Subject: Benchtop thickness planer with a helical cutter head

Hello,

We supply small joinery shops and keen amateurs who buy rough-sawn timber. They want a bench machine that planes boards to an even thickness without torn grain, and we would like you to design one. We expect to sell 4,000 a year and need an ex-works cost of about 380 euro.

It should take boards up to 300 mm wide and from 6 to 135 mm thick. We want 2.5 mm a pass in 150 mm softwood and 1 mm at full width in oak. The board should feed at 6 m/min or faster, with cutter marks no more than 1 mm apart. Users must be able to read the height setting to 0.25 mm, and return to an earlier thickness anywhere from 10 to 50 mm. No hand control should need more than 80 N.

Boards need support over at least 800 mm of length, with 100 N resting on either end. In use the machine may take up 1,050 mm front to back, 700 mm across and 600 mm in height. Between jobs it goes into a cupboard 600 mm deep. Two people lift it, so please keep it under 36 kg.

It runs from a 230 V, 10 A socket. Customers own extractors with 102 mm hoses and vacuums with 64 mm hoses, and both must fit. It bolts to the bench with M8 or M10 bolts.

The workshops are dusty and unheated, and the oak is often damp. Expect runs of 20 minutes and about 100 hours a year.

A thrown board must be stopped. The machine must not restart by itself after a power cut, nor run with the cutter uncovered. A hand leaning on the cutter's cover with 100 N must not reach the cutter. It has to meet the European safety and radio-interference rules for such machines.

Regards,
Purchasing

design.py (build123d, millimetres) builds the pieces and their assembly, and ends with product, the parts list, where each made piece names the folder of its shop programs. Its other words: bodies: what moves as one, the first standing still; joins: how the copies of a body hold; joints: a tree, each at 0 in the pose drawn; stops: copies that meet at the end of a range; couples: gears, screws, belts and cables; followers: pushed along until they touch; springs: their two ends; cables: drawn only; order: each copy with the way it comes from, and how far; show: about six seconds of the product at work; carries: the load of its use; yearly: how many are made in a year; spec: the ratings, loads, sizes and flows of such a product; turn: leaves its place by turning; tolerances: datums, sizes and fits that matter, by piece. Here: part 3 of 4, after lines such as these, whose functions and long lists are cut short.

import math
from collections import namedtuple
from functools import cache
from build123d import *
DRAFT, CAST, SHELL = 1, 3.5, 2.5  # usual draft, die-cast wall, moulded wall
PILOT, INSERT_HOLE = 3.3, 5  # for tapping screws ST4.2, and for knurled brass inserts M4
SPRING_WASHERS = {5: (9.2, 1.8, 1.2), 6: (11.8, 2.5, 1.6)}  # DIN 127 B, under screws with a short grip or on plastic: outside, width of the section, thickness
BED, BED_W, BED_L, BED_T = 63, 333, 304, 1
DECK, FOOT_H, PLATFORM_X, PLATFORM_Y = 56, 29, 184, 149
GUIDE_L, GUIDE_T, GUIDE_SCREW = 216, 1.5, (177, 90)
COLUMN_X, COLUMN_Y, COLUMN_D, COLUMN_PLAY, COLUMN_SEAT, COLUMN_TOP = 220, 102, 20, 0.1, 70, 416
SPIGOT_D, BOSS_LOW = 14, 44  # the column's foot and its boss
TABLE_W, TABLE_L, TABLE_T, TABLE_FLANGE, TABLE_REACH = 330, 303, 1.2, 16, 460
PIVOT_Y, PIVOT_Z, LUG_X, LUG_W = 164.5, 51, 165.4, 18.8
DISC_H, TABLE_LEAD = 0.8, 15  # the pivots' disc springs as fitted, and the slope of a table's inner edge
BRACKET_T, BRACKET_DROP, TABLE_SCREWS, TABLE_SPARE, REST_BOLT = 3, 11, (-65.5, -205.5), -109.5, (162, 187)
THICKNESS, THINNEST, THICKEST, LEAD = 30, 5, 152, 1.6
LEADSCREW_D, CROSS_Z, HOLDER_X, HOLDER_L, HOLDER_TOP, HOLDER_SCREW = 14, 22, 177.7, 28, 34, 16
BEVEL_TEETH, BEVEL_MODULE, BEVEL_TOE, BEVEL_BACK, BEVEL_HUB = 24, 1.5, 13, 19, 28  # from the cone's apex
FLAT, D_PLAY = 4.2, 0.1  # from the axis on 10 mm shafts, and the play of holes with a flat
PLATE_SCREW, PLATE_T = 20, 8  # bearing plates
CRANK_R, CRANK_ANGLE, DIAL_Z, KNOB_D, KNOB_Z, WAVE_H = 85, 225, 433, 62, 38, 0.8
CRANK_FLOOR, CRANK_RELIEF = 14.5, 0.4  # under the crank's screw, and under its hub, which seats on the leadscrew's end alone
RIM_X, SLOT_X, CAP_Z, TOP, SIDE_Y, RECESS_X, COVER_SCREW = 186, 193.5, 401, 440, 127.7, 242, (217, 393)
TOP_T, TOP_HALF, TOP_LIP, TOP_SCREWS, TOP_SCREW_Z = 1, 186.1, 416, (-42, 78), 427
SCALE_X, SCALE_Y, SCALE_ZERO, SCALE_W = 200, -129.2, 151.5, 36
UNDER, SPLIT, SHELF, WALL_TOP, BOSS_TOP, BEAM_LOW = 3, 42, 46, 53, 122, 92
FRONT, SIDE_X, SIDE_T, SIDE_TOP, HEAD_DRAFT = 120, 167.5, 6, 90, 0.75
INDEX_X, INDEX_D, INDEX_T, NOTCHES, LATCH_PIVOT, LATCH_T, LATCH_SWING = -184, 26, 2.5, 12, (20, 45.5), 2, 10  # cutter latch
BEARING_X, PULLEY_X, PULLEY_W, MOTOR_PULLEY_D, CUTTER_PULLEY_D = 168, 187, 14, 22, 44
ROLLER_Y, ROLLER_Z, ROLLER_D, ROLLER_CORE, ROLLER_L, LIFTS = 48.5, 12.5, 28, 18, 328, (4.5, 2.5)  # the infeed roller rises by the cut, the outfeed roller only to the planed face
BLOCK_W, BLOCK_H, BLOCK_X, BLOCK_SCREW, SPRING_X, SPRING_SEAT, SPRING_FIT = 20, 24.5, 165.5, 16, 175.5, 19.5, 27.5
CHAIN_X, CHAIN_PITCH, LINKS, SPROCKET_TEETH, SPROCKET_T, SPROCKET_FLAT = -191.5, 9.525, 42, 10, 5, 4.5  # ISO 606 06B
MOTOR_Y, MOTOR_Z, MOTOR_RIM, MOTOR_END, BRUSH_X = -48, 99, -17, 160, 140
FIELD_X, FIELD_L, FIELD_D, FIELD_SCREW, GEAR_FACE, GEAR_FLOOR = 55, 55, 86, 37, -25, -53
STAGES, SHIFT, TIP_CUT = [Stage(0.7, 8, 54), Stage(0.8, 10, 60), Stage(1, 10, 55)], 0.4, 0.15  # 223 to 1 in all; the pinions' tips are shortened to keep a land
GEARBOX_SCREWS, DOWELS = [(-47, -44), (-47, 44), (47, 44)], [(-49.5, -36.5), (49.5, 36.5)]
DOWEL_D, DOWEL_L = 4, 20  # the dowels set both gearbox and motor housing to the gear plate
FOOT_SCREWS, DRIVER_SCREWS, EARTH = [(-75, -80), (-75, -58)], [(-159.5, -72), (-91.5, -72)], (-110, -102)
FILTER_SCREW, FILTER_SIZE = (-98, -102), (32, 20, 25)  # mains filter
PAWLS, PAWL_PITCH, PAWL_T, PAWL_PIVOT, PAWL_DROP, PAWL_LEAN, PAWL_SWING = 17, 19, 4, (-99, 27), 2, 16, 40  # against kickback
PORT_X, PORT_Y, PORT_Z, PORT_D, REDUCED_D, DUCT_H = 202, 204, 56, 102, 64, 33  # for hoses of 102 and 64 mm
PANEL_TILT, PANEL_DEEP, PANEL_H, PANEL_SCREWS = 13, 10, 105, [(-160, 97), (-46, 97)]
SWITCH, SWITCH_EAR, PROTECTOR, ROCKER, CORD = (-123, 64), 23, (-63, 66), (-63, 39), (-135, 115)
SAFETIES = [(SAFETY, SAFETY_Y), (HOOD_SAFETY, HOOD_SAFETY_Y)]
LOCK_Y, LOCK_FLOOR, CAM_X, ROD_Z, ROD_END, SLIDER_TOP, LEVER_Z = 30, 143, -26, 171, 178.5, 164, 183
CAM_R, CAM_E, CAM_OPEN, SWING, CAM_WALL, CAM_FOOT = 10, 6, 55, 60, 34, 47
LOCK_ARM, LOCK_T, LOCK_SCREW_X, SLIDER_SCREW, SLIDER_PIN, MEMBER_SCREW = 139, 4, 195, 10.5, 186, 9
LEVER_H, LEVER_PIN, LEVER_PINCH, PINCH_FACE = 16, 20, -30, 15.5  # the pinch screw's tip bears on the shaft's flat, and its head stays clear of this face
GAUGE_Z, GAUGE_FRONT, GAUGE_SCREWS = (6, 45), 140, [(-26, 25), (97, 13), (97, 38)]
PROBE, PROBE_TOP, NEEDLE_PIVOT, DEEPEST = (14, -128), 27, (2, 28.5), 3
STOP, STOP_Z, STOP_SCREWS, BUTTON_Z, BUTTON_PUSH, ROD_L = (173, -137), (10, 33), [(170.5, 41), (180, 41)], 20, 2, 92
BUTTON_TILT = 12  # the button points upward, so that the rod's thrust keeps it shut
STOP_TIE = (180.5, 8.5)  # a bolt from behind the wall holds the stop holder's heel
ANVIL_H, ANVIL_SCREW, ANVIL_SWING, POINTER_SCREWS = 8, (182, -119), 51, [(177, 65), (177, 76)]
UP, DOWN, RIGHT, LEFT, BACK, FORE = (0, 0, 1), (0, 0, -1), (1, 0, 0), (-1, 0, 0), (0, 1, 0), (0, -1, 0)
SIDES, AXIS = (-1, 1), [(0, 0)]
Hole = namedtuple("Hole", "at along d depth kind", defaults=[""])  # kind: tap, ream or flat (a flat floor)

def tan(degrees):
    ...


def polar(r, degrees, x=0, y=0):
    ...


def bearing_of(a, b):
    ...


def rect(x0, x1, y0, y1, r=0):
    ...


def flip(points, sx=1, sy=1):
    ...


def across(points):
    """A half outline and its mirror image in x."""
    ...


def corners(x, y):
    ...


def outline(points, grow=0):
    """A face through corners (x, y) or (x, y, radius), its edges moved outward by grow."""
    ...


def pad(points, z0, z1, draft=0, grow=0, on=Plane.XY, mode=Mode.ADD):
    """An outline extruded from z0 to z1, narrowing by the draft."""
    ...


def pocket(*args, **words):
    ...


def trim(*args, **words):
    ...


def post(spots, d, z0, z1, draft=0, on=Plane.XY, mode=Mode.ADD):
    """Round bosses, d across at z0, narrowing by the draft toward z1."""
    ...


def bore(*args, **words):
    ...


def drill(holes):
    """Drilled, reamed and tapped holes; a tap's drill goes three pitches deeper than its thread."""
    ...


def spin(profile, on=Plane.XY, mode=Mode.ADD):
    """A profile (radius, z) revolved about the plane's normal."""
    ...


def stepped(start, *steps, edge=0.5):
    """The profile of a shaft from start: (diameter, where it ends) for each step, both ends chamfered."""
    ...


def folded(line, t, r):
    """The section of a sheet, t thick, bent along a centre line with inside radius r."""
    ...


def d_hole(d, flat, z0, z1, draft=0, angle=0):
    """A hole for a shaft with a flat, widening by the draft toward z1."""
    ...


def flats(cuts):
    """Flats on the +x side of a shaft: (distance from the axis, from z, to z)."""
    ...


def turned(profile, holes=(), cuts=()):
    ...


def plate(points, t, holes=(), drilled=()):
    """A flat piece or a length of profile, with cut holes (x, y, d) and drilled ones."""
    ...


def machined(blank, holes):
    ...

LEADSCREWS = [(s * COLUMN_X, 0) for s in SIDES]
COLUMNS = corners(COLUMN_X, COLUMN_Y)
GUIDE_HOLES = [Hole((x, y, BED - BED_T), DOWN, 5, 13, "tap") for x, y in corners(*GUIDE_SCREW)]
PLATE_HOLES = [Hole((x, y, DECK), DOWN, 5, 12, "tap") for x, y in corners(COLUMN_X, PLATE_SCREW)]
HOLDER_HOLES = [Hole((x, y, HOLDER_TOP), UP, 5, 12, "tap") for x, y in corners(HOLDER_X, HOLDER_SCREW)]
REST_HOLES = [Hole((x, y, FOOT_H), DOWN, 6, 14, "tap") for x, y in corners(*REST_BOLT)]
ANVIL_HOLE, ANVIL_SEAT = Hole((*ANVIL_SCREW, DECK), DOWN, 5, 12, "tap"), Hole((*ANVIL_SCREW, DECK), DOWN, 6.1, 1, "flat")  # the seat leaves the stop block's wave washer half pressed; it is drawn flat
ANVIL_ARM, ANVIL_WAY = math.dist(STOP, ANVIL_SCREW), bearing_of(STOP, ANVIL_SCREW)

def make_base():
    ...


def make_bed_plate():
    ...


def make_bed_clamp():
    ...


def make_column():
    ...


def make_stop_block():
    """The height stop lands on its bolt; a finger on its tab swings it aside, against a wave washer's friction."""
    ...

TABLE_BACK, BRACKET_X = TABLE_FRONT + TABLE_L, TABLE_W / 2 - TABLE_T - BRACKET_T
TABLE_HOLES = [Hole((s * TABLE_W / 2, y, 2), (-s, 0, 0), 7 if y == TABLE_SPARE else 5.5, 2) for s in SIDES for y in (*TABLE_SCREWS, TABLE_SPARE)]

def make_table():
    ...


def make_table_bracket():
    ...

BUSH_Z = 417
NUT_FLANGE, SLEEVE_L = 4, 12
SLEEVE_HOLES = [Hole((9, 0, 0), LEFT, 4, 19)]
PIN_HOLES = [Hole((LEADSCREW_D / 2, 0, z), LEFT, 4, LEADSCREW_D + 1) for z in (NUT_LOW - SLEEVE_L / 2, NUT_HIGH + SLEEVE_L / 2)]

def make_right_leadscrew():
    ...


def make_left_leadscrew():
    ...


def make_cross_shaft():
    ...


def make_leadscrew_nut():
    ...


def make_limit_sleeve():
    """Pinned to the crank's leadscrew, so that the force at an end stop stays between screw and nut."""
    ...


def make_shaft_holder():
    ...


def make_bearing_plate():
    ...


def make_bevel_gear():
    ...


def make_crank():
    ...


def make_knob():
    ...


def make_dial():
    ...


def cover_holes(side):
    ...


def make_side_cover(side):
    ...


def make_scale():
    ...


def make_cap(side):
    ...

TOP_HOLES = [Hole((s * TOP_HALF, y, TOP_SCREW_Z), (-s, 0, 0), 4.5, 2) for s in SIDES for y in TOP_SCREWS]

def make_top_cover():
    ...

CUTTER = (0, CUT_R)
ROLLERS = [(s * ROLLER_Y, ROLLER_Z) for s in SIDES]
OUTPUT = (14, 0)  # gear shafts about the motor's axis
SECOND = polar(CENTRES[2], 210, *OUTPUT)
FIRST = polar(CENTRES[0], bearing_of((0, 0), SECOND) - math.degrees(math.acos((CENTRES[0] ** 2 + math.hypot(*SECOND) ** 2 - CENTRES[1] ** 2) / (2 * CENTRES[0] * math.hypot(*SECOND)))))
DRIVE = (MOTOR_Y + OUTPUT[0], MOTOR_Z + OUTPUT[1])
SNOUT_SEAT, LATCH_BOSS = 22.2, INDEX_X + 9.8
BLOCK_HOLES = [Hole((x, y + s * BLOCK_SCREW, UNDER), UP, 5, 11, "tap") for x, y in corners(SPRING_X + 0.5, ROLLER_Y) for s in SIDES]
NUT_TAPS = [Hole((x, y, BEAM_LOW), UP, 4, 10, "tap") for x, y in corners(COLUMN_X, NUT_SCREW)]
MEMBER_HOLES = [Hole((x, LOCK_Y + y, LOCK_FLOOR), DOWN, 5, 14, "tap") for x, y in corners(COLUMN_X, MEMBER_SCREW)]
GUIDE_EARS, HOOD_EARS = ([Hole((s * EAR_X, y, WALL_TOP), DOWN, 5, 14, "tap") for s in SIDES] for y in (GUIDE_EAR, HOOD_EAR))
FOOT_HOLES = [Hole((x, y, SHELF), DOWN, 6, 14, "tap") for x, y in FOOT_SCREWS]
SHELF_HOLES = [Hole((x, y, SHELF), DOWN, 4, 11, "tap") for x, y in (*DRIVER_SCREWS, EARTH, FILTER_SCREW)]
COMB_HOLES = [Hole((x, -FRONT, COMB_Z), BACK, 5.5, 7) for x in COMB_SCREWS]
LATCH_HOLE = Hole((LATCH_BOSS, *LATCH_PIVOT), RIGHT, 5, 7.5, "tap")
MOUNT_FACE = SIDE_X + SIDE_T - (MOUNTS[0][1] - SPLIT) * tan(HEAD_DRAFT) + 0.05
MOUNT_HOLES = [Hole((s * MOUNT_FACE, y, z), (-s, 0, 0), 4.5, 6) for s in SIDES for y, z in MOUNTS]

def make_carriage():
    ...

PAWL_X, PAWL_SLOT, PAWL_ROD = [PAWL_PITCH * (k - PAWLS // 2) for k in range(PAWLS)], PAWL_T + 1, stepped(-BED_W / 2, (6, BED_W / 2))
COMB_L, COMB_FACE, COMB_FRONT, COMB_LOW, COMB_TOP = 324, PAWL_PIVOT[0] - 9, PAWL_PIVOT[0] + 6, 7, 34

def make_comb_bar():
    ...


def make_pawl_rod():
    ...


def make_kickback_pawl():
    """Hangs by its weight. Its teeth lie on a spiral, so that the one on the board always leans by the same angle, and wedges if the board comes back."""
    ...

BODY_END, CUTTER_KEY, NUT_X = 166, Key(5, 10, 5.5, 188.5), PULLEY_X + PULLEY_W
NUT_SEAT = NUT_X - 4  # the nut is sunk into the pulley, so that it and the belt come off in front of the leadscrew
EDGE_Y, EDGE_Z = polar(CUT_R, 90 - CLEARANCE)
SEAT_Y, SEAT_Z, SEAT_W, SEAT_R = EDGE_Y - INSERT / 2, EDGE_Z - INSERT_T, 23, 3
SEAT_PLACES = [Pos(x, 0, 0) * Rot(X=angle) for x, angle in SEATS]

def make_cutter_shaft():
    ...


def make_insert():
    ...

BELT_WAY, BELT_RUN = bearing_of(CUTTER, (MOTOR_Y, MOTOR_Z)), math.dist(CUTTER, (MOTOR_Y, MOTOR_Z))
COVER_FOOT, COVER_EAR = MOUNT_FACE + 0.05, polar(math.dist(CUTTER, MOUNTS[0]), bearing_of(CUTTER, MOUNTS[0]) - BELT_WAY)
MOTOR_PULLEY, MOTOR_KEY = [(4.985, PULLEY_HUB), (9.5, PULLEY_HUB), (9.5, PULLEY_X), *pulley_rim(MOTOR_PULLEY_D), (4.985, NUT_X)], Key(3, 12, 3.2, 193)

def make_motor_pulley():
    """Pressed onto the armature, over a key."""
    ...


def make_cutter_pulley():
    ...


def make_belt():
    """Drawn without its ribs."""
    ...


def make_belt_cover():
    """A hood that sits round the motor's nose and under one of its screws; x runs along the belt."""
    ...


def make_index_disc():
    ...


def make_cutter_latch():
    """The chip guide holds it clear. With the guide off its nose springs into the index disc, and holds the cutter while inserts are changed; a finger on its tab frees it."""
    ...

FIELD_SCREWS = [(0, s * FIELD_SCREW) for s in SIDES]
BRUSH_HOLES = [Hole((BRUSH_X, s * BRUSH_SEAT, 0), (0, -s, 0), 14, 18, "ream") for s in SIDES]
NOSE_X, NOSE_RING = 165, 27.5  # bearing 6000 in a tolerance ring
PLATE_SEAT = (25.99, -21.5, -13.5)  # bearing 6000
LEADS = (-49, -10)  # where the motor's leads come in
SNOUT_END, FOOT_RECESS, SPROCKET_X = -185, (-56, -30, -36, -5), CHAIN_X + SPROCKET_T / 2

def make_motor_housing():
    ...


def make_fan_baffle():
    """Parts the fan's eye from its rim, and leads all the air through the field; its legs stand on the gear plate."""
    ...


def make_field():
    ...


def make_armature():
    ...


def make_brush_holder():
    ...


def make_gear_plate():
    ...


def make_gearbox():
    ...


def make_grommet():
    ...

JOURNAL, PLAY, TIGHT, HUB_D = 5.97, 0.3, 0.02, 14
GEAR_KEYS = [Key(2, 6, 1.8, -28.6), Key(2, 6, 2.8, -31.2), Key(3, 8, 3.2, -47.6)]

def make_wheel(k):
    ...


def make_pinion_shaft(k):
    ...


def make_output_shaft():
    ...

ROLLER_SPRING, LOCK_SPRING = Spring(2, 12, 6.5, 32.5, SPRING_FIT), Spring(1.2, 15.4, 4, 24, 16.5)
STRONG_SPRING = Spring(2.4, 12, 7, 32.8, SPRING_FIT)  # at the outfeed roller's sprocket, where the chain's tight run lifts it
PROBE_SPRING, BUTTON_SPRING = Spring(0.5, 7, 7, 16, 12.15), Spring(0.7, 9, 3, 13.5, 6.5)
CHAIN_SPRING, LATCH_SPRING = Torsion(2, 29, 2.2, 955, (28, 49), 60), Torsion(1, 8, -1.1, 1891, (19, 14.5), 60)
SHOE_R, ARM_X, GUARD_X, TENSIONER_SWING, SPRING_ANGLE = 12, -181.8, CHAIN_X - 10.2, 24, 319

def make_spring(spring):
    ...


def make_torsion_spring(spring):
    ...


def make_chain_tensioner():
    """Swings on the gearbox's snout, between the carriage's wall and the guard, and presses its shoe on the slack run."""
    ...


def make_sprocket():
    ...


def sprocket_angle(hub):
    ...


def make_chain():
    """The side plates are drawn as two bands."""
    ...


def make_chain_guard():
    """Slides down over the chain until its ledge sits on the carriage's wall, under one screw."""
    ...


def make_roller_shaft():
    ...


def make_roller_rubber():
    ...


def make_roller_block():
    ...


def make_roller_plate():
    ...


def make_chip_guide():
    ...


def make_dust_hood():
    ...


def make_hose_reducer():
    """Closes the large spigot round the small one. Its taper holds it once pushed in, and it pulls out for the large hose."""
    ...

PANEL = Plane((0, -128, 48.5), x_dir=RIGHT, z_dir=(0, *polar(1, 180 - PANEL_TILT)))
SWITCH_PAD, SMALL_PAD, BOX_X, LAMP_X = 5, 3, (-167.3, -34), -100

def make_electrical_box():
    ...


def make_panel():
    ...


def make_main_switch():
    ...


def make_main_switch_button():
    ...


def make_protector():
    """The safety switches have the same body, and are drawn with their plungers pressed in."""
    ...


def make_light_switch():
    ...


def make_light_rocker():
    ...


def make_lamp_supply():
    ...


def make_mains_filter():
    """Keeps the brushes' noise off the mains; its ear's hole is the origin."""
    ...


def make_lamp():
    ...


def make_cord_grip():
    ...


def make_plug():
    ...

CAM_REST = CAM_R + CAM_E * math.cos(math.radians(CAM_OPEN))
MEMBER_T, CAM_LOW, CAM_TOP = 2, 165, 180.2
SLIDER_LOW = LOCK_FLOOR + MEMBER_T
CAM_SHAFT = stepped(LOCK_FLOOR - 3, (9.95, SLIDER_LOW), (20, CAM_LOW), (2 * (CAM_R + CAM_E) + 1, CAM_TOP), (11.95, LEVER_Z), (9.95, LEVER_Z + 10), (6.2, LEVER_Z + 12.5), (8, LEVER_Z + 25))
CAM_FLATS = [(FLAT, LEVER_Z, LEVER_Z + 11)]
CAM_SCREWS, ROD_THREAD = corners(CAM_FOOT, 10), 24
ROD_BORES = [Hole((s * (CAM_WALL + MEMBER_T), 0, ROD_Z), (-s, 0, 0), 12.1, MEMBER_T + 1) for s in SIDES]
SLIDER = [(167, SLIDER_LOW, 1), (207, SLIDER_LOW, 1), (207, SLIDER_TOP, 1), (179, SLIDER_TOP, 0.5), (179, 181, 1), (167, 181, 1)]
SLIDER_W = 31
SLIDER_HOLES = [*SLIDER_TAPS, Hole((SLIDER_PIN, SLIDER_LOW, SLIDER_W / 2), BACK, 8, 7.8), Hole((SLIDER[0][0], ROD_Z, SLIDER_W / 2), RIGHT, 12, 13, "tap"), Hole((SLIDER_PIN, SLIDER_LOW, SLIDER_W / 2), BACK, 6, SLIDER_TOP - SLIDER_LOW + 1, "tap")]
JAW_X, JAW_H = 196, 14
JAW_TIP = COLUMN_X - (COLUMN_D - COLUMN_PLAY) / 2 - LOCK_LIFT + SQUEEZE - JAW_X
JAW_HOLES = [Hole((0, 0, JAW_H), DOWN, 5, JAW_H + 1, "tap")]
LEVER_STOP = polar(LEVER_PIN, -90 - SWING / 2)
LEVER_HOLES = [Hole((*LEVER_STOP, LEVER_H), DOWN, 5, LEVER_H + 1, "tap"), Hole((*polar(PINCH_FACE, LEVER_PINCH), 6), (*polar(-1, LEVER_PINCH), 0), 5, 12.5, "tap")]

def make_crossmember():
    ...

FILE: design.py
def cam_bracket_blank():
    x, low, top = CAM_WALL + MEMBER_T / 2, SLIDER_LOW + MEMBER_T / 2, CAM_TOP + 0.3 + MEMBER_T / 2
    gate = abs(LEVER_STOP[0]) + 2.52
    with BuildPart() as bracket:
        pad(folded(across([(CAM_FOOT + 7, low), (x, low), (x, top)]), MEMBER_T, MEMBER_T), -15.5, 15.5, on=Plane.XZ)
        pad(across([(24, -25, 3), (24, -15)]), top - 1, top + 1)
        pocket(across([(gate, -30), (gate, -13.5, 1)]), top - 1, top + 1)  # its sides stop the lever
        bore(AXIS, 12.2, top - 1, top + 1)
        bore(CAM_SCREWS, 4.5, low - 1, low + 1)
    return bracket.part


def make_cam_bracket():
    return machined(cam_bracket_blank(), ROD_BORES)


def make_cam_shaft():
    with BuildPart() as shaft:
        spin(CAM_SHAFT)
        with BuildSketch(Plane.XY.offset(CAM_LOW)):
            Circle(20)
            SlotCenterToCenter(2 * CAM_E, 2 * CAM_R + 0.001, rotation=-CAM_OPEN - LEVER_PINCH, mode=Mode.SUBTRACT)
        extrude(amount=CAM_TOP - CAM_LOW, mode=Mode.SUBTRACT)
        flats(CAM_FLATS)
    return shaft.part


def rod_profile(side):
    length, clip = ROD_END - side * CAM_X - CAM_REST, CAM_WALL - CAM_REST - LOCK_SPRING.fitted
    return stepped(0, (12, clip - 1.3), (8, clip), (12, length))


def rod_flats(side):
    end = rod_profile(side)[-1][1]
    return [(5, end - 42, end - 33)]


def make_lock_rod(side):
    """With the lever home, it is screwed out of its slider until the jaws touch, and a quarter turn more for the squeeze; a nut keeps the setting."""
    return turned(rod_profile(side), cuts=rod_flats(side))


def make_slider():
    return plate(SLIDER, SLIDER_W, drilled=SLIDER_HOLES)


ARM_SLOPE = [(-130, LOCK_ARM + LOCK_T / 2), (-80, LOCK_ARM + LOCK_T / 2), (-17, SLIDER_TOP + LOCK_T / 2)]
BEAD = (50, 12, 2)  # length, width and height of the front arm's bead

def lock_bracket_holes(side):
    return [*[Hole((side * JAW_X, s * COLUMN_Y, LOCK_ARM + LOCK_T), DOWN, 5.5, LOCK_T + 1) for s in SIDES],
            *[Hole((side * LOCK_SCREW_X, LOCK_Y + s * SLIDER_SCREW, SLIDER_TOP + LOCK_T), DOWN, 5.5, LOCK_T + 1) for s in SIDES]]


def lock_bracket_sheet(side):
    """The bracket as formed, before it is trimmed."""
    (y0, z0), (y1, z1), (length, width, high) = *ARM_SLOPE[1:], BEAD
    top, slope = rect(-length / 2, length / 2, -width / 2, width / 2, 2), Plane((side * 202, (y0 + y1) / 2, (z0 + z1) / 2), x_dir=(0, y1 - y0, z1 - z0), z_dir=(0, z0 - z1, y1 - y0))
    with BuildPart() as sheet:
        pad(folded([*ARM_SLOPE, (57, z1), (86, z0), (130, z0)], LOCK_T, 2 * LOCK_T), side * 165, side * 240, on=Plane.YZ)
        pad(top, LOCK_T / 2 + high, LOCK_T / 2, -60, on=slope)
        pocket(top, high - LOCK_T / 2, -LOCK_T / 2, -60, -LOCK_T * tan(15), slope)
    return sheet.part


def make_lock_bracket(side):
    plan = [(181, -112, 3), (206, -112, 3), (206, -88, 2), (222, -88, 3), (222, -13, 1.5), (207, -13, 3), (207, 13, 3), (222, 13, 3), (222, 50, 3), (206, 50, 2), (206, 112, 3), (181, 112, 3)]
    with BuildPart() as bracket:
        add(lock_bracket_sheet(side))
        trim(flip(plan, side), 130, 175)
        drill(lock_bracket_holes(side))
    return bracket.part


def lock_block_profile():
    with BuildSketch() as section:
        add(outline([(-9, -8, 2), (JAW_TIP + 2.5, -8, 0.5), (JAW_TIP + 2.5, 8, 0.5), (-9, 8, 2)]))
        with Locations((JAW_TIP + COLUMN_D / 2, 0)):
            Circle(COLUMN_D / 2, mode=Mode.SUBTRACT)
    return section.sketch


def make_lock_block():
    return machined(extrude(lock_block_profile(), JAW_H, UP), JAW_HOLES)


@cache
def lever_casting():
    arm = [(6, -9), (-15.5, -58, 60), (-41, -116, 110), (-85, -167), (-89, -153.5), (-54.5, -109.5, 120), (-32, -52, 60), (-14.5, 0)]
    grip = [(-94.5, -146, 2), (-88, -144.5, 2), (-82.5, -167), (-81, -194, 2), (-87.5, -195.5, 2), (-89, -168)]
    head, square = rect(-16, PINCH_FACE, -15, 24, 4), Plane.XY.rotated((0, 0, LEVER_PINCH))
    with BuildPart() as lever:
        pad(arm, 0, LEVER_H, DRAFT)
        pad(head, 0, LEVER_H, DRAFT, on=square)
        pocket([(3, -16), *arm[1:-1], (-17.1, -7.7)], 0, LEVER_H - CAST, 2, -2.6)
        pocket(head, 0, LEVER_H - 7, 2, -2.7, square)
        post(AXIS, 16, 0, LEVER_H - 6, -2)
        post([LEVER_STOP], 10, 0, LEVER_H - 2, -2)
        pad(rect(6, PINCH_FACE - 1, -3.6, 3.6), 0, LEVER_H - 6, -2, on=square)
        for end in (LEVER_H + 6, -8):
            pad(grip, 0, end, DRAFT)
        bore(AXIS, 25, LEVER_H, LEVER_H - 4, 10)
        bore([LEVER_STOP], 3.9, LEVER_H, 0, 1.5)
        d_hole(10, FLAT, 0, LEVER_H - 4, 0.6, LEVER_PINCH)
    return lever.part

def make_lock_lever():
    return machined(lever_casting(), LEVER_HOLES)


# ---------------------------------------------------------------- cut gauge, height stop, pointer
PROBE_FLOOR, PROBE_RIB = GAUGE_Z[0] + SHELL + 0.2, 21.5

PROBE_PIN = [(0, 0), (1.5, 0), (7, DEEPEST - 0.2), (7, DEEPEST), (2.45, DEEPEST), (2.45, PROBE_FLOOR - 0.05), (2, PROBE_FLOOR - 0.05), (2, PROBE_FLOOR + 0.75), (2.45, PROBE_FLOOR + 0.75), (2.45, PROBE_TOP - 0.4), (2.05, PROBE_TOP), (0, PROBE_TOP)]
PROBE_HOLE = [Hole((*PROBE, GAUGE_Z[1]), DOWN, 5.1, 40)]
STOP_HOLDER = [(-148, STOP_Z[0], 2), (-134, STOP_Z[0], 1), (-131, 5, 1), (-FRONT, 5, 0.5), (-FRONT, 47, 0.5), (-124, 47, 1), (-124, STOP_Z[1], 1), (-148, STOP_Z[1], 2)]
STOP_W, BUTTON_D, BUTTON_NUT = 23, 16, 8  # the last: from the rod to the button's back
STOP_BORES = [Hole((*polar(13, 180 - BUTTON_TILT, STOP[1], BUTTON_Z), STOP_W / 2), (*polar(1, -BUTTON_TILT), 0), BUTTON_D, 13 + BUTTON_NUT + BUTTON_SPRING.fitted, "flat"),
              Hole((STOP[1], STOP_Z[1], STOP_W / 2), FORE, 10.1, 29),
              *[Hole((-124, z, x - STOP[0] + STOP_W / 2), RIGHT, 4.5, 5) for x, z in STOP_SCREWS], Hole((-FRONT, STOP_TIE[1], STOP_TIE[0] - STOP[0] + STOP_W / 2), LEFT, 4, 8, "tap")]
STOP_ROD = stepped(0, (10, ROD_L - 3), (7.8, ROD_L), (13, ROD_L + 9), edge=1)
BUTTON, ALONG_ROD = stepped(0, (BUTTON_D - 0.1, 24)), Vector(0, *polar(1, 180 + BUTTON_TILT))
BUTTON_HOLES = [Hole(tuple(Vector(0, 0, BUTTON_NUT + push) - ALONG_ROD * 9.5), tuple(ALONG_ROD), d, 19, kind) for push, d, kind in ((0, 10, "tap"), (BUTTON_PUSH, 10.5, ""))]


def gauge_body(wall):
    low, high = GAUGE_Z
    with BuildPart() as body:
        pad([(-40, -110), (-39, -132), (-16, -GAUGE_FRONT), (87, -GAUGE_FRONT), (110, -131), (111, -110)], 0, 50, grow=-wall)
        trim(rect(-50, 120, low, high), FRONT, GAUGE_FRONT, DRAFT, -wall, Plane.XZ)
    return body.part


@cache
def gauge_moulding():
    on, inside = Plane.XZ, GAUGE_FRONT - SHELL
    with BuildPart() as holder:
        add(gauge_body(0))
        add(gauge_body(SHELL), mode=Mode.SUBTRACT)
        post(GAUGE_SCREWS, 12.4, GAUGE_FRONT, FRONT, DRAFT, on)
        add(gauge_body(0), mode=Mode.INTERSECT)
        bore(GAUGE_SCREWS, 8, FRONT + 5, GAUGE_FRONT, -DRAFT, on)
        bore(GAUGE_SCREWS, 4.5, FRONT + 5, FRONT, DRAFT, on)
        post([NEEDLE_PIVOT], 4.5, inside + 1, FRONT + 1, 0.5, on)
        pad(rect(8.5, 19.5, PROBE_RIB, PROBE_RIB + 2), inside + 1, FRONT + 2, 0.5, on=on)  # guides the probe
        window = [(*polar(r, a, NEEDLE_PIVOT[0], 25), k) for r, a, k in ((51, -17, 0), (53.4, 0, 45), (51, 17, 0), (62, 15, 0), (64.3, 0, 55), (62, -15, 0))]
        pocket(window, inside, GAUGE_FRONT, on=on)
        pocket(rect(-9, 33, 8.5, 42.5), GAUGE_FRONT - 0.4, GAUGE_FRONT, on=on)
        for mm in range(DEEPEST + 1):
            z = 17.5 + 4.7 * mm
            pocket(rect(66.5, 72, z - 0.5, z + 0.5), GAUGE_FRONT - 0.4, GAUGE_FRONT, on=on)
    return holder.part


def make_gauge_holder():
    return machined(gauge_moulding(), PROBE_HOLE)


def make_probe():
    return turned(PROBE_PIN)


def make_gauge_needle():
    with BuildPart() as needle:
        pad([(0, -3.5), (12, -2.5), (58, -12.2), (58.3, -11), (13, 2.5), (0, 3.5)], 0, 2)
        post(AXIS, 8.5, 0, 2)
        post(AXIS, 8.5, 2, -14.8, 0.6)
        post([(PROBE[0] - NEEDLE_PIVOT[0], 0)], 2 * (NEEDLE_PIVOT[1] - PROBE_TOP) + 0.1, 0, -9, 0.5)
        bore(AXIS, 4.8, 2, -14.8, 0.5)
    return needle.part


def make_stop_holder():
    return plate(STOP_HOLDER, STOP_W, drilled=STOP_BORES)


def make_stop_rod():
    return turned(STOP_ROD)


def make_stop_button():
    """A half nut: pressed in, it lifts its thread off the rod."""
    return turned(BUTTON, BUTTON_HOLES)


def make_height_pointer():
    y0, y1, z = -FRONT - 0.5, -131.5, SCALE_ZERO - BED
    with BuildPart() as pointer:
        pad(folded([(168, y0), (188, y0), (188, y1), (228, y1)], 1, 1), 58, 96)
        trim([(168, 59, 2), (183, 59, 2), (183, 81, 2), (205, 81), (227, z - 0.5), (227, z + 0.5), (205, 94), (168, 94, 2)], 110, 140, on=Plane.XZ)
        for x, at in POINTER_SCREWS:  # slots, to set it by a planed board
            pocket(rect(x - 2.25, x + 2.25, at - 3.75, at + 3.75, 2.2), 110, 125, on=Plane.XZ)
    return pointer.part


# ---------------------------------------------------------------- standard parts
def ring(outer, inner, length):
    return turned([(inner / 2, 0), (outer / 2, 0), (outer / 2, length), (inner / 2, length)])


def hexagon(across_flats):
    return [polar(across_flats / math.sqrt(3), 60 * k) for k in range(6)]


def make_screw(d, length, head, key, shoulder=()):
    """head: its profile from the bearing face up; key: the hexagon socket."""
    with BuildPart() as screw:
        spin([(0, -length), (d / 2 - 0.6, -length), (d / 2, 0.6 - length), (d / 2, 0), *shoulder, *head, (0, head[-1][1])])
        pocket(hexagon(key), head[-1][1], head[-1][1] - 0.6 * key)
    return screw.part


def make_cap_screw(d, length):
    r = {4: 3.5, 5: 4.25, 6: 5}[d]
    return make_screw(d, length, [(r, 0), (r, d - 0.4), (r - 0.4, d)], d - 1)


def make_button_screw(d, length):
    return make_screw(d, length, [(0.95 * d, 0), (0.95 * d, 0.1 * d), (0.75 * d, 0.42 * d), (0.4 * d, 0.55 * d)], 0.6 * d)


def make_shoulder_screw(d, length):
    """ISO 7379, with a shoulder of 6 or 8."""
    screw, long, r, high = {6: (5, 9.5, 5, 4.5), 8: (6, 11, 6.5, 5.5)}[d]
    return make_screw(screw, long, [(r, length), (r, length + high - 0.5), (r - 0.5, length + high)], d / 2, [(d / 2 - 0.01, 0), (d / 2 - 0.01, length)])


def make_insert_screw():
    with BuildPart() as screw:
        spin([(0, -10), (2.5, -10), (2.5, -2.1), (4.55, -0.05), (0, -0.05)])
        pocket(hexagon(3.2), 0, -2)
    return screw.part


def make_tapping_screw(length):
    with BuildPart() as screw:
        spin([(0, -length), (0.4, -length), (2.1, 3.4 - length), (2.1, 0), (4, 0), (4, 2), (2.6, 3.5), (0, 3.5)])
        pocket(rect(-2, 2, -0.5, 0.5), 3.5, 1.5)
        pocket(rect(-0.5, 0.5, -2, 2), 3.5, 1.5)
    return screw.part


def make_bolt(d, length, across_flats, high):
    with BuildPart() as bolt:
        pad(hexagon(across_flats), 0, high)
        post(AXIS, d, 0, -length)
    return bolt.part


def make_nut(d, across_flats, high, collar=0):
    with BuildPart() as nut:
        pad(hexagon(across_flats), 0, high)
        if collar:
            post(AXIS, 0.94 * across_flats, high, high + collar, 20)
        bore(AXIS, d, 0, high + collar)
    return nut.part


def make_lock_nut(d):
    return make_nut(d, *{4: (7, 3.2, 1.8), 5: (8, 4.7, 1.5), 6: (10, 5.2, 1.8), 8: (13, 6.8, 2.4)}[d])


def make_brass_insert(length):
    return turned(rect(2, INSERT_HOLE / 2, -length, 0))


def make_circlip(outer, inner, t, gap):
    with BuildPart() as clip:
        add(ring(outer, inner, t))
        pocket(rect(0, outer, -gap / 2, gap / 2), 0, t)
    return clip.part


SPRING_PIN_D = 4  # nominal diameter: that of the drilled hole
SPRING_PIN_L = 18  # length
SPRING_PIN_WALL = 0.8  # wall thickness
SPRING_PIN_CHAMFER = 0.75  # length of the tapered ends
SPRING_PIN_SLOT = 0.48  # slot width, fitted


def make_spring_pin_pin():
    with BuildPart() as pin:
        with Locations((0, 0, -SPRING_PIN_L / 2)):
            Cylinder(SPRING_PIN_D / 2, SPRING_PIN_L)
            chamfer(pin.edges().filter_by(GeomType.CIRCLE), SPRING_PIN_CHAMFER, 0.5 * SPRING_PIN_WALL)
            Cylinder(SPRING_PIN_D / 2 - SPRING_PIN_WALL, SPRING_PIN_L, mode=Mode.SUBTRACT)
        with Locations((0, -SPRING_PIN_D / 2, -SPRING_PIN_L / 2)):
            Box(SPRING_PIN_SLOT, SPRING_PIN_D, SPRING_PIN_L, mode=Mode.SUBTRACT)
    return pin.part


def make_spring_washer(d):
    """As pressed flat."""
    outer, width, t = SPRING_WASHERS[d]
    return make_circlip(outer, outer - 2 * width, t, 0.3)


def make_disc_spring():
    """DIN 2093 A 12.5, as fitted."""
    return turned([(6.25, 0), (6.25, 0.7), (3.1, DISC_H), (3.1, DISC_H - 0.7)])


def make_wave_washer():
    wave = (WAVE_H - 0.2) / 2
    rims = [Edge.make_spline([(*polar(d / 2, a), wave + wave * math.cos(math.radians(3 * a))) for a in range(0, 360, 10)], periodic=True) for d in (10.2, 16)]
    return extrude(Face.make_surface_from_curves(*rims), 0.2, UP)


def make_key(key):
    """As it lies in a shaft along z."""
    with BuildPart() as piece:
        pad(rect(-key.width / 2, key.width / 2, key.at - key.length / 2, key.at + key.length / 2, key.width / 2 - 0.01), key.floor, key.floor + key.width, on=Plane.YZ)
    return piece.part


# ---------------------------------------------------------------- places
def facing(at, way, x_dir=None):
    return Plane(at, x_dir=x_dir, z_dir=way).location


def along_x(hub, angle=0, x=0):
    """For a round piece whose axis crosses the machine at hub (y, z)."""
    return Pos(x, *hub) * Plane.YZ.location * Rot(Z=angle)


def seats(holes, grip=0, frame=Pos()):
    """Where the screws of these holes stand, on top of what they clamp."""
    return [frame * facing(Vector(h.at) - Vector(h.along) * grip, -Vector(h.along)) for h in holes]


def gear_train():
    """Armature, first, second and output shaft, each turned so that its teeth mesh."""
    hubs, angles = [(0, 0), FIRST, SECOND, OUTPUT], [sprocket_angle(DRIVE)]
    for k in (2, 1, 0):
        way, (_, pinion, wheel) = bearing_of(hubs[k], hubs[k + 1]), STAGES[k]
        angles.insert(0, way - ((angles[0] - way - 180) * wheel - 180) % 360 / pinion)
    return [MOTOR * along_x(hub, angle) for hub, angle in zip(hubs, angles)]


HEAD_Z = BED + THICKNESS
HEAD, UPRIGHT = Pos(0, 0, HEAD_Z), Plane.XZ.location
MOTOR, LOCK, SPINDLE, FASCIA = HEAD * Pos(0, MOTOR_Y, MOTOR_Z), HEAD * Pos(0, LOCK_Y, 0), HEAD * Pos(0, *CUTTER), HEAD * PANEL.location
TABLES = [Rot(Z=turn) * Pos(0, -PIVOT_Y, PIVOT_Z) for turn in (0, 180)]
TABLE_SEATS = [q for p in TABLES for q in seats([h for h in TABLE_HOLES if h.at[1] in TABLE_SCREWS], 0, p)]
PIVOTS = [facing((x, y, PIVOT_Z), (math.copysign(1, x), 0, 0)) for x, y in corners(BRACKET_X + BRACKET_T, PIVOT_Y)]
SCREWS = [Pos(x, y, 0) * Rot(Z=CRANK_ANGLE) for x, y in LEADSCREWS]
SLEEVES = [SCREWS[1] * Pos(0, 0, h.at[2]) for h in PIN_HOLES]
CROSS, CRANK = along_x((0, CROSS_Z), 180 / BEVEL_TEETH), SCREWS[1] * Pos(0, 0, TOP)
BEVELS = [*[p * Pos(0, 0, CROSS_Z) for p in SCREWS], *[CROSS * Pos(0, 0, x) for x, _ in LEADSCREWS]]
BEVEL_ENDS = [*[p * facing((0, 0, BEVEL_TOE), DOWN) for p in BEVELS[:3]], BEVELS[3] * Pos(0, 0, BEVEL_HUB)]
COLUMN_ENDS = [facing((x, y, z), way) for z, way in ((BOSS_LOW, DOWN), (COLUMN_TOP + 4, UP)) for x, y in COLUMNS]
ON_SPRING = {d: Pos(0, 0, t) for d, (_, _, t) in SPRING_WASHERS.items()}
BED_SEATS, MEMBER_SEATS, CHIP_SEATS = seats(GUIDE_HOLES, BED_T + GUIDE_T), seats(MEMBER_HOLES, MEMBER_T, HEAD), seats(GUIDE_EARS + HOOD_EARS, 3, HEAD)
FEEDS = [HEAD * along_x(hub, sprocket_angle(hub)) for hub in (*ROLLERS, DRIVE)]
BLOCKS = [HEAD * Pos(s * BLOCK_X, y, UNDER) * Rot(Z=-90 * s) for s in SIDES for y, _ in ROLLERS]
ARMATURE, *GEARS = gear_train()
CAM = LOCK * Pos(CAM_X, 0, 0)
LEVER = CAM * Pos(0, 0, LEVER_Z)
RODS = [CAM * facing((s * CAM_REST, 0, ROD_Z), (s, 0, 0), UP) for s in SIDES]
SLIDERS = [LOCK * Rot(Z=turn) * Pos(0, SLIDER_W / 2, 0) * UPRIGHT for turn in (180, 0)]
JAWS = [HEAD * Pos(s * JAW_X, y * COLUMN_Y, LOCK_ARM - JAW_H) * Rot(Z=90 - 90 * s) for s in SIDES for y in SIDES]
INSERTS = [SPINDLE * p * Pos(0, SEAT_Y, EDGE_Z) for p in SEAT_PLACES]
ANVIL_PIN, LATCH = Pos(*ANVIL_SCREW, DECK - ANVIL_SEAT.depth), HEAD * along_x(LATCH_PIVOT, 0, INDEX_X)
CHAIN_COIL, LATCH_COIL = HEAD * along_x(DRIVE, SPRING_ANGLE, ARM_X + 1.2), HEAD * along_x(LATCH_PIVOT, -96.7, LATCH_BOSS - 0.55)
SAFETY_PLACES = [HEAD * facing((x, y, z), BACK, UP) * Rot(X=0.55) for (x, z), y in SAFETIES]
BUTTON_OUT = (0, *polar(1, 180 - BUTTON_TILT))
BUTTON_PLACE = HEAD * facing((*STOP, BUTTON_Z), BUTTON_OUT, RIGHT) * Pos(0, 0, -BUTTON_NUT)
PLUG = facing((-230, 435, 19.7), FORE)

if __name__ == "__main__":
    column, clamp, table, bracket, bevel = make_column(), make_bed_clamp(), make_table(), make_table_bracket(), make_bevel_gear()
    nut, holder, bearing_plate, insert, sprocket = make_leadscrew_nut(), make_shaft_holder(), make_bearing_plate(), make_insert(), make_sprocket()
    roller, rubber, block, block_plate, slider, jaw = make_roller_shaft(), make_roller_rubber(), make_roller_block(), make_roller_plate(), make_slider(), make_lock_block()
    cap_screw, button_screw, tapping_screw, washer = cache(make_cap_screw), cache(make_button_screw), cache(make_tapping_screw), cache(ring)
    insert_screw, bush, clip, lock_nut = make_insert_screw(), ring(16.03, 12, 12), make_circlip(16, 8, 1, 6.5), cache(make_lock_nut)
    pawl, spring_washer = make_kickback_pawl(), cache(make_spring_washer)
    assembly = Compound(children=[
        Pos() * make_base(),  # Base-1
        Pos(0, 0, BED - BED_T) * make_bed_plate(),  # Bed plate-1
        *[Pos(s * GUIDE_SCREW[0], 0, BED) * Rot(Z=-90 * s) * clamp for s in SIDES],  # Bed clamp
        *[p * spring_washer(5) for p in BED_SEATS],  # Bed spring washer
        *[p * ON_SPRING[5] * button_screw(5, 12) for p in BED_SEATS],  # Bed screw
        *[Pos(x, y, COLUMN_SEAT) * column for x, y in COLUMNS],  # Column
        *[p * washer(17, 6.4, 3) for p in COLUMN_ENDS],  # Column washer
        *[p * Pos(0, 0, 3) * spring_washer(6) for p in COLUMN_ENDS[:4]],  # Column spring washer
        *[p * Pos(0, 0, 3) * cap_screw(6, 16) for p in [q * ON_SPRING[6] for q in COLUMN_ENDS[:4]] + COLUMN_ENDS[4:]],  # Column screw
        Pos(*STOP, DECK) * Rot(Z=ANVIL_WAY) * make_stop_block(),  # Stop block-1
        Pos(*STOP, DECK + ANVIL_H) * make_bolt(5, 6, 8, 3.5),  # Anvil bolt-1
        Pos(*ANVIL_SCREW, DECK + ANVIL_H) * washer(12, 6.4, 0.5),  # Stop block wave washer-1
        ANVIL_PIN * make_shoulder_screw(6, 10),  # Stop block screw-1
        *[p * table for p in TABLES],  # Table
        *[p * along_x((0, 0), 0, x) * bracket for p in TABLES for x in (-BRACKET_X - BRACKET_T, BRACKET_X)],  # Table bracket
        *[p * button_screw(5, 12) for p in TABLE_SEATS],  # Table screw
        *[p * facing((0, 0, -TABLE_T - BRACKET_T), DOWN) * lock_nut(5) for p in TABLE_SEATS],  # Table nut
        *[p * facing((0, 0, -BRACKET_T), DOWN) * cap_screw(6, 30) for p in PIVOTS],  # Pivot screw
        *[p * washer(12, 6.4, 1.6) for p in PIVOTS],  # Pivot washer
        *[p * Pos(0, 0, 1.6) * make_disc_spring() for p in PIVOTS],  # Pivot disc spring
        *[p * Pos(0, 0, LUG_W + 0.8) * lock_nut(6) for p in PIVOTS],  # Pivot nut
        *[p * make_bolt(6, 20, 10, 4) for p in seats(REST_HOLES, PIVOT_Z - BRACKET_DROP - 4 - FOOT_H)],  # Rest bolt
        *[p * make_nut(6, 10, 5.2) for p in seats(REST_HOLES)],  # Rest nut

        *[p * Pos(0, 0, DECK - 6) * washer(22, 14.3, 6) for p in SCREWS],  # Leadscrew bearing outer ring
        *[p * Pos(0, 0, DECK - 6) * washer(13.8, 10, 6) for p in SCREWS],  # Leadscrew bearing inner ring
        *[Pos(x, y, DECK) * bearing_plate for x, y in LEADSCREWS],  # Bearing plate

        *[p * button_screw(5, 16) for p in seats(PLATE_HOLES, PLATE_T)],  # Bearing plate screw
        SCREWS[0] * make_left_leadscrew(),  # Left leadscrew-1
        SCREWS[1] * make_right_leadscrew(),  # Right leadscrew-1
        CROSS * make_cross_shaft(),  # Cross shaft-1
        *[p * bevel for p in BEVELS],  # Bevel gear
        *[p * washer(15, 5.3, 1) for p in BEVEL_ENDS],  # Bevel washer
        *[p * Pos(0, 0, 1) * button_screw(5, 10) for p in BEVEL_ENDS],  # Bevel screw
        CROSS * Pos(0, 0, HOLDER_L / 2 - HOLDER_X + 0.25) * clip,  # Cross shaft circlip-1
        *[along_x((0, CROSS_Z), 0, s * HOLDER_X - HOLDER_L / 2) * holder for s in SIDES],  # Shaft holder
        *[p * cap_screw(5, 12) for p in seats(HOLDER_HOLES, 5)],  # Holder screw
        *[p * make_limit_sleeve() for p in SLEEVES],  # Limit sleeve
        *[p * facing(SLEEVE_HOLES[0].at, RIGHT, BACK) * make_spring_pin_pin() for p in SLEEVES],  # Sleeve pin
        Pos(COLUMN_X, 0, DIAL_Z) * make_dial(),  # Dial-1
        CRANK * Pos(0, 0, -WAVE_H) * make_wave_washer(),  # Dial wave washer-1
        CRANK * make_crank(),  # Crank-1
        CRANK * Pos(0, 0, CRANK_FLOOR) * spring_washer(5),  # Crank spring washer-1
        CRANK * Pos(0, 0, CRANK_FLOOR) * ON_SPRING[5] * cap_screw(5, 12),  # Crank screw-1
        CRANK * Pos(CRANK_R, 0, KNOB_Z) * make_knob(),  # Knob-1
        CRANK * Pos(CRANK_R, 0, KNOB_Z) * make_shoulder_screw(8, 25),  # Knob screw-1
        Pos() * make_side_cover(-1),  # Left side cover-1
        Pos() * make_side_cover(1),  # Right side cover-1
        Pos(SCALE_X, SCALE_Y, SCALE_ZERO) * Rot(Z=DRAFT) * UPRIGHT * make_scale(),  # Height scale-1
        Pos() * make_cap(-1),  # Left cap-1
        Pos() * make_cap(1),  # Right cap-1
        *[Pos(x, y, BUSH_Z) * bush for x, y in LEADSCREWS],  # Cap bush
        *[p * make_brass_insert(8) for s in SIDES for p in seats(cover_holes(s), -SHELL - 0.15)],  # Cap insert
        *[p * button_screw(4, 10) for s in SIDES for p in seats(cover_holes(s))],  # Side cover screw
        Pos() * make_top_cover(),  # Top cover-1
        *[p * Rot(X=180) * button_screw(4, 10) for p in seats(TOP_HOLES, -TOP_T)],  # Top cover screw
        *[p * lock_nut(4) for p in seats(TOP_HOLES, 3.25)],  # Top cover nut
        HEAD * make_carriage(),  # Carriage-1
        *[HEAD * Pos(x, y, BEAM_LOW) * nut for x, y in LEADSCREWS],  # Leadscrew nut
        *[p * cap_screw(4, 12) for p in seats(NUT_TAPS, NUT_FLANGE, HEAD)],  # Nut screw
        HEAD * along_x((0, 0), 0, -COMB_L / 2) * make_comb_bar(),  # Comb bar-1
        HEAD * along_x(PAWL_PIVOT) * make_pawl_rod(),  # Pawl rod-1
        *[HEAD * along_x(PAWL_PIVOT, 0, x - PAWL_T / 2) * pawl for x in PAWL_X],  # Kickback pawl
        *[p * button_screw(5, 12) for p in seats(COMB_HOLES, 0, HEAD)],  # Comb screw
        SPINDLE * make_cutter_shaft(),  # Cutter shaft-1
        *[p * insert for p in INSERTS],  # Insert
        *[p * insert_screw for p in INSERTS],  # Insert screw
        HEAD * along_x(CUTTER, 0, BEARING_X) * ring(47, 26.5, 14),  # Right bearing outer ring-1
        HEAD * along_x(CUTTER, 0, BEARING_X) * ring(26, 17, 14),  # Right bearing inner ring-1
        HEAD * along_x(CUTTER, 0, -BEARING_X - 9) * ring(32, 20.9, 9),  # Left bearing outer ring-1
        HEAD * along_x(CUTTER, 0, -BEARING_X - 9) * ring(20.4, 15, 9),  # Left bearing inner ring-1
        HEAD * along_x(CUTTER, 0, BEARING_X + 14.05) * make_circlip(49.5, 41, 1.75, 7.3),  # Right bearing circlip-1
        HEAD * along_x(CUTTER, 0, -BEARING_X - 10.75) * make_circlip(33.7, 27.5, 1.2, 5),  # Left bearing circlip-1
        HEAD * along_x(CUTTER, 90) * make_key(CUTTER_KEY),  # Key-1
        HEAD * along_x(CUTTER, 90) * make_cutter_pulley(),  # Cutter pulley-1
        HEAD * along_x(CUTTER, 0, NUT_SEAT) * make_nut(16, 24, 8),  # Pulley nut-1
        HEAD * along_x(CUTTER, 0, INDEX_X) * make_index_disc(),  # Index disc-1
        SPINDLE * facing((INDEX_X, 0, 0), LEFT) * washer(15, 5.3, 1),  # Index washer-1
        SPINDLE * facing((INDEX_X - 1, 0, 0), LEFT) * button_screw(5, 10),  # Index screw-1
        LATCH * make_cutter_latch(),  # Cutter latch-1
        LATCH_COIL * make_torsion_spring(LATCH_SPRING),  # Latch spring-1
        HEAD * facing(LATCH_HOLE.at, LEFT) * make_shoulder_screw(6, 10),  # Latch screw-1
        HEAD * make_belt(),  # Belt-1
        HEAD * along_x(CUTTER, BELT_WAY) * make_belt_cover(),  # Belt cover-1
        MOTOR * make_motor_housing(),  # Motor housing-1
        MOTOR * make_field(),  # Motor field-1
        MOTOR * make_fan_baffle(),  # Fan baffle-1
        ARMATURE * make_armature(),  # Motor armature-1
        ARMATURE * make_motor_pulley(),  # Motor pulley-1
        ARMATURE * make_key(MOTOR_KEY),  # Motor key-1
        *[MOTOR * facing((FIELD_X, *spot), LEFT) * tapping_screw(70) for spot in FIELD_SCREWS],  # Field screw
        *[p * Rot(Z=35) * make_brush_holder() for p in seats(BRUSH_HOLES, 0, MOTOR)],  # Brush holder
        ARMATURE * Pos(0, 0, NOSE_X) * ring(NOSE_RING, 25.98, 8),  # Tolerance ring-1
        ARMATURE * Pos(0, 0, NOSE_X) * ring(26, 15.6, 8),  # Nose bearing outer ring-1
        ARMATURE * Pos(0, 0, NOSE_X) * ring(15.1, 10, 8),  # Nose bearing inner ring-1
        ARMATURE * Pos(0, 0, PLATE_SEAT[1]) * ring(26, 15.6, 8),  # Pinion bearing outer ring-1
        ARMATURE * Pos(0, 0, PLATE_SEAT[1]) * ring(15.1, 10, 8),  # Pinion bearing inner ring-1
        MOTOR * make_gear_plate(),  # Gear plate-1
        MOTOR * make_gearbox(),  # Gearbox-1
        *[MOTOR * along_x(spot, 0, GEAR_FACE - 4) * turned(stepped(0, (DOWEL_D, DOWEL_L), edge=0.4)) for spot in DOWELS],  # Dowel
        *[MOTOR * along_x(hub, 0, x) * washer(10.03, 6, 6) for x in (GEAR_FACE, GEAR_FLOOR - 6) for hub in (FIRST, SECOND)],  # Pinion bush
        *[MOTOR * along_x(OUTPUT, 0, x) * washer(16.03, 12, 16) for x in (GEAR_FLOOR - 16, SPROCKET_X + PLAY)],  # Output bush
        GEARS[0] * make_wheel(0),  # First gear-1
        GEARS[1] * make_wheel(1),  # Second gear-1
        GEARS[2] * make_wheel(2),  # Output gear-1
        GEARS[0] * make_pinion_shaft(0),  # First pinion shaft-1
        GEARS[1] * make_pinion_shaft(1),  # Second pinion shaft-1
        GEARS[2] * make_output_shaft(),  # Output shaft-1
        GEARS[0] * make_key(GEAR_KEYS[0]),  # First key-1
        GEARS[1] * make_key(GEAR_KEYS[1]),  # Second key-1
        GEARS[2] * make_key(GEAR_KEYS[2]),  # Output key-1
        *[MOTOR * facing((GEAR_FACE - 4, *spot), LEFT) * tapping_screw(25) for spot in GEARBOX_SCREWS],  # Gearbox screw
        *[p * cap_screw(6, 16) for p in seats(FOOT_HOLES, 5.02, HEAD)],  # Gearbox foot screw
        *[p * Pos(0, 0, (k in (0, 2)) * (COVER_FOOT + SHELL - MOUNT_FACE)) * tapping_screw(22) for k, p in enumerate(seats(MOUNT_HOLES, 0, HEAD))],  # Mount screw
        MOTOR * along_x(LEADS, 0, GEAR_FACE - 4) * make_grommet(),  # Grommet-1
        *[p * roller for p in FEEDS[:2]],  # Roller shaft
        *[p * rubber for p in FEEDS[:2]],  # Roller rubber
        *[p * Pos(0, 0, SPROCKET_X - SPROCKET_T) * sprocket for p in FEEDS],  # Sprocket
        *[p * Pos(0, 0, SPROCKET_X - SPROCKET_T - 1.05) * Rot(Z=180) * clip for p in FEEDS],  # Sprocket circlip
        HEAD * make_chain(),  # Chain-1
        HEAD * make_chain_tensioner(),  # Chain tensioner-1
        CHAIN_COIL * make_torsion_spring(CHAIN_SPRING),  # Tensioner spring-1
        HEAD * make_chain_guard(),  # Chain guard-1
        *[p * block for p in BLOCKS],  # Roller block
        *[p * facing((0, 0, ROLLER_Z - UNDER), BACK) * bush for p in BLOCKS],  # Roller bush
        *[p * Pos(0, SPRING_X - BLOCK_X, SPRING_SEAT) * make_spring(ROLLER_SPRING) for p in BLOCKS[:1] + BLOCKS[2:]],  # Roller spring
        BLOCKS[1] * Pos(0, SPRING_X - BLOCK_X, SPRING_SEAT) * make_spring(STRONG_SPRING),  # Strong roller spring-1
        *[HEAD * Pos(x, y, UNDER - 2) * block_plate for x, y in corners(SPRING_X + 0.5, ROLLER_Y)],  # Roller plate
        *[p * button_screw(5, 10) for p in seats(BLOCK_HOLES, 2, HEAD)],  # Roller plate screw
        HEAD * make_chip_guide(),  # Chip guide-1
        HEAD * make_dust_hood(),  # Dust hood-1
        HEAD * along_x((PORT_Y, PORT_Z), 0, PORT_X) * make_hose_reducer(),  # Hose reducer-1
        *[p * washer(10, 5.3, 1) for p in CHIP_SEATS],  # Chip washer
        *[p * Pos(0, 0, 1) * spring_washer(5) for p in CHIP_SEATS],  # Chip spring washer
        *[p * Pos(0, 0, 1) * ON_SPRING[5] * cap_screw(5, 16) for p in CHIP_SEATS],  # Chip screw
        HEAD * make_electrical_box(),  # Electrical box-1
        FASCIA * make_panel(),  # Switch panel-1
        *[FASCIA * Pos(*spot, -PANEL_DEEP) * make_brass_insert(6) for spot in PANEL_SCREWS],  # Panel insert
        *[FASCIA * Pos(*spot) * button_screw(4, 16) for spot in PANEL_SCREWS],  # Panel screw
        FASCIA * Pos(*SWITCH, SWITCH_PAD - SHELL) * make_main_switch(),  # Main switch-1
        FASCIA * Pos(*SWITCH, SWITCH_PAD - SHELL + 4) * make_main_switch_button(),  # Main switch button-1
        *[FASCIA * Pos(SWITCH[0] + s * SWITCH_EAR, SWITCH[1], SWITCH_PAD) * tapping_screw(13) for s in SIDES],  # Switch screw
        FASCIA * Pos(*PROTECTOR, SMALL_PAD - SHELL) * make_protector(),  # Overload protector-1
        FASCIA * Pos(*PROTECTOR, SMALL_PAD) * ring(17, 11, 3),  # Protector nut-1
        *[p * make_protector() for p in SAFETY_PLACES],  # Safety switch
        *[p * Pos(0, 0, SHELL) * washer(17, 11, 3) for p in SAFETY_PLACES],  # Safety switch nut
        FASCIA * Pos(*ROCKER, SMALL_PAD) * make_light_switch(),  # Light switch-1
        FASCIA * Pos(*ROCKER, SMALL_PAD + 1) * Rot(Y=-10) * make_light_rocker(),  # Light switch rocker-1
        FASCIA * Pos(LAMP_X, 0.09, -4.5) * Rot(X=90 - DRAFT) * make_lamp(),  # LED lamp-1
        HEAD * Pos(DRIVER_SCREWS[0][0] + 34, DRIVER_SCREWS[0][1], SHELF) * make_lamp_supply(),  # LED driver-1
        *[p * cap_screw(4, 8) for p in seats(SHELF_HOLES[:2], 2, HEAD)],  # Driver screw
        HEAD * Pos(*FILTER_SCREW, SHELF) * make_mains_filter(),  # Mains filter-1
        HEAD * Pos(*FILTER_SCREW, SHELF + 2) * cap_screw(4, 8),  # Filter screw-1
        HEAD * Pos(*EARTH, SHELF) * ring(8, 4.3, 0.8),  # Earth terminal-1
        HEAD * Pos(*EARTH, SHELF + 0.8) * ring(9, 4.3, 0.5),  # Earth spring washer-1
        HEAD * Pos(*EARTH, SHELF + 1.3) * cap_screw(4, 8),  # Earth screw-1
        HEAD * facing((CORD[0], 7.1, CORD[1]), BACK) * make_cord_grip(),  # Cord grip-1
        PLUG * make_plug(),  # Plug-1
        LOCK * make_crossmember(),  # Crossmember-1
        *[p * spring_washer(5) for p in MEMBER_SEATS],  # Crossmember spring washer
        *[p * ON_SPRING[5] * cap_screw(5, 12) for p in MEMBER_SEATS],  # Crossmember screw
        CAM * make_cam_bracket(),  # Cam bracket-1
        *[CAM * Pos(*spot, SLIDER_LOW + MEMBER_T) * button_screw(4, 10) for spot in CAM_SCREWS],  # Cam bracket screw

        *[CAM * facing((*spot, LOCK_FLOOR), DOWN) * lock_nut(4) for spot in CAM_SCREWS],  # Cam bracket nut
        CAM * Rot(Z=LEVER_PINCH) * make_cam_shaft(),  # Cam shaft-1

        LEVER * make_lock_lever(),  # Lock lever-1
        LEVER * Pos(0, 0, LEVER_H - 4) * ring(16, 8.4, 1.6),  # Lever washer-1
        LEVER * Pos(0, 0, LEVER_H - 2.4) * lock_nut(8),  # Lever nut-1
        *[p * cap_screw(5, 20) for p in seats(LEVER_HOLES[:1], 0, LEVER)],  # Lever stop screw
        *[p * cap_screw(5, 12) for p in seats(LEVER_HOLES[1:], FLAT + 12 - PINCH_FACE, LEVER)],  # Lever pinch screw
        RODS[0] * make_lock_rod(-1),  # Short lock rod-1
        RODS[1] * make_lock_rod(1),  # Long lock rod-1
        *[p * Pos(0, 0, CAM_WALL - CAM_REST - LOCK_SPRING.fitted - 1) * clip for p in RODS],  # Rod circlip
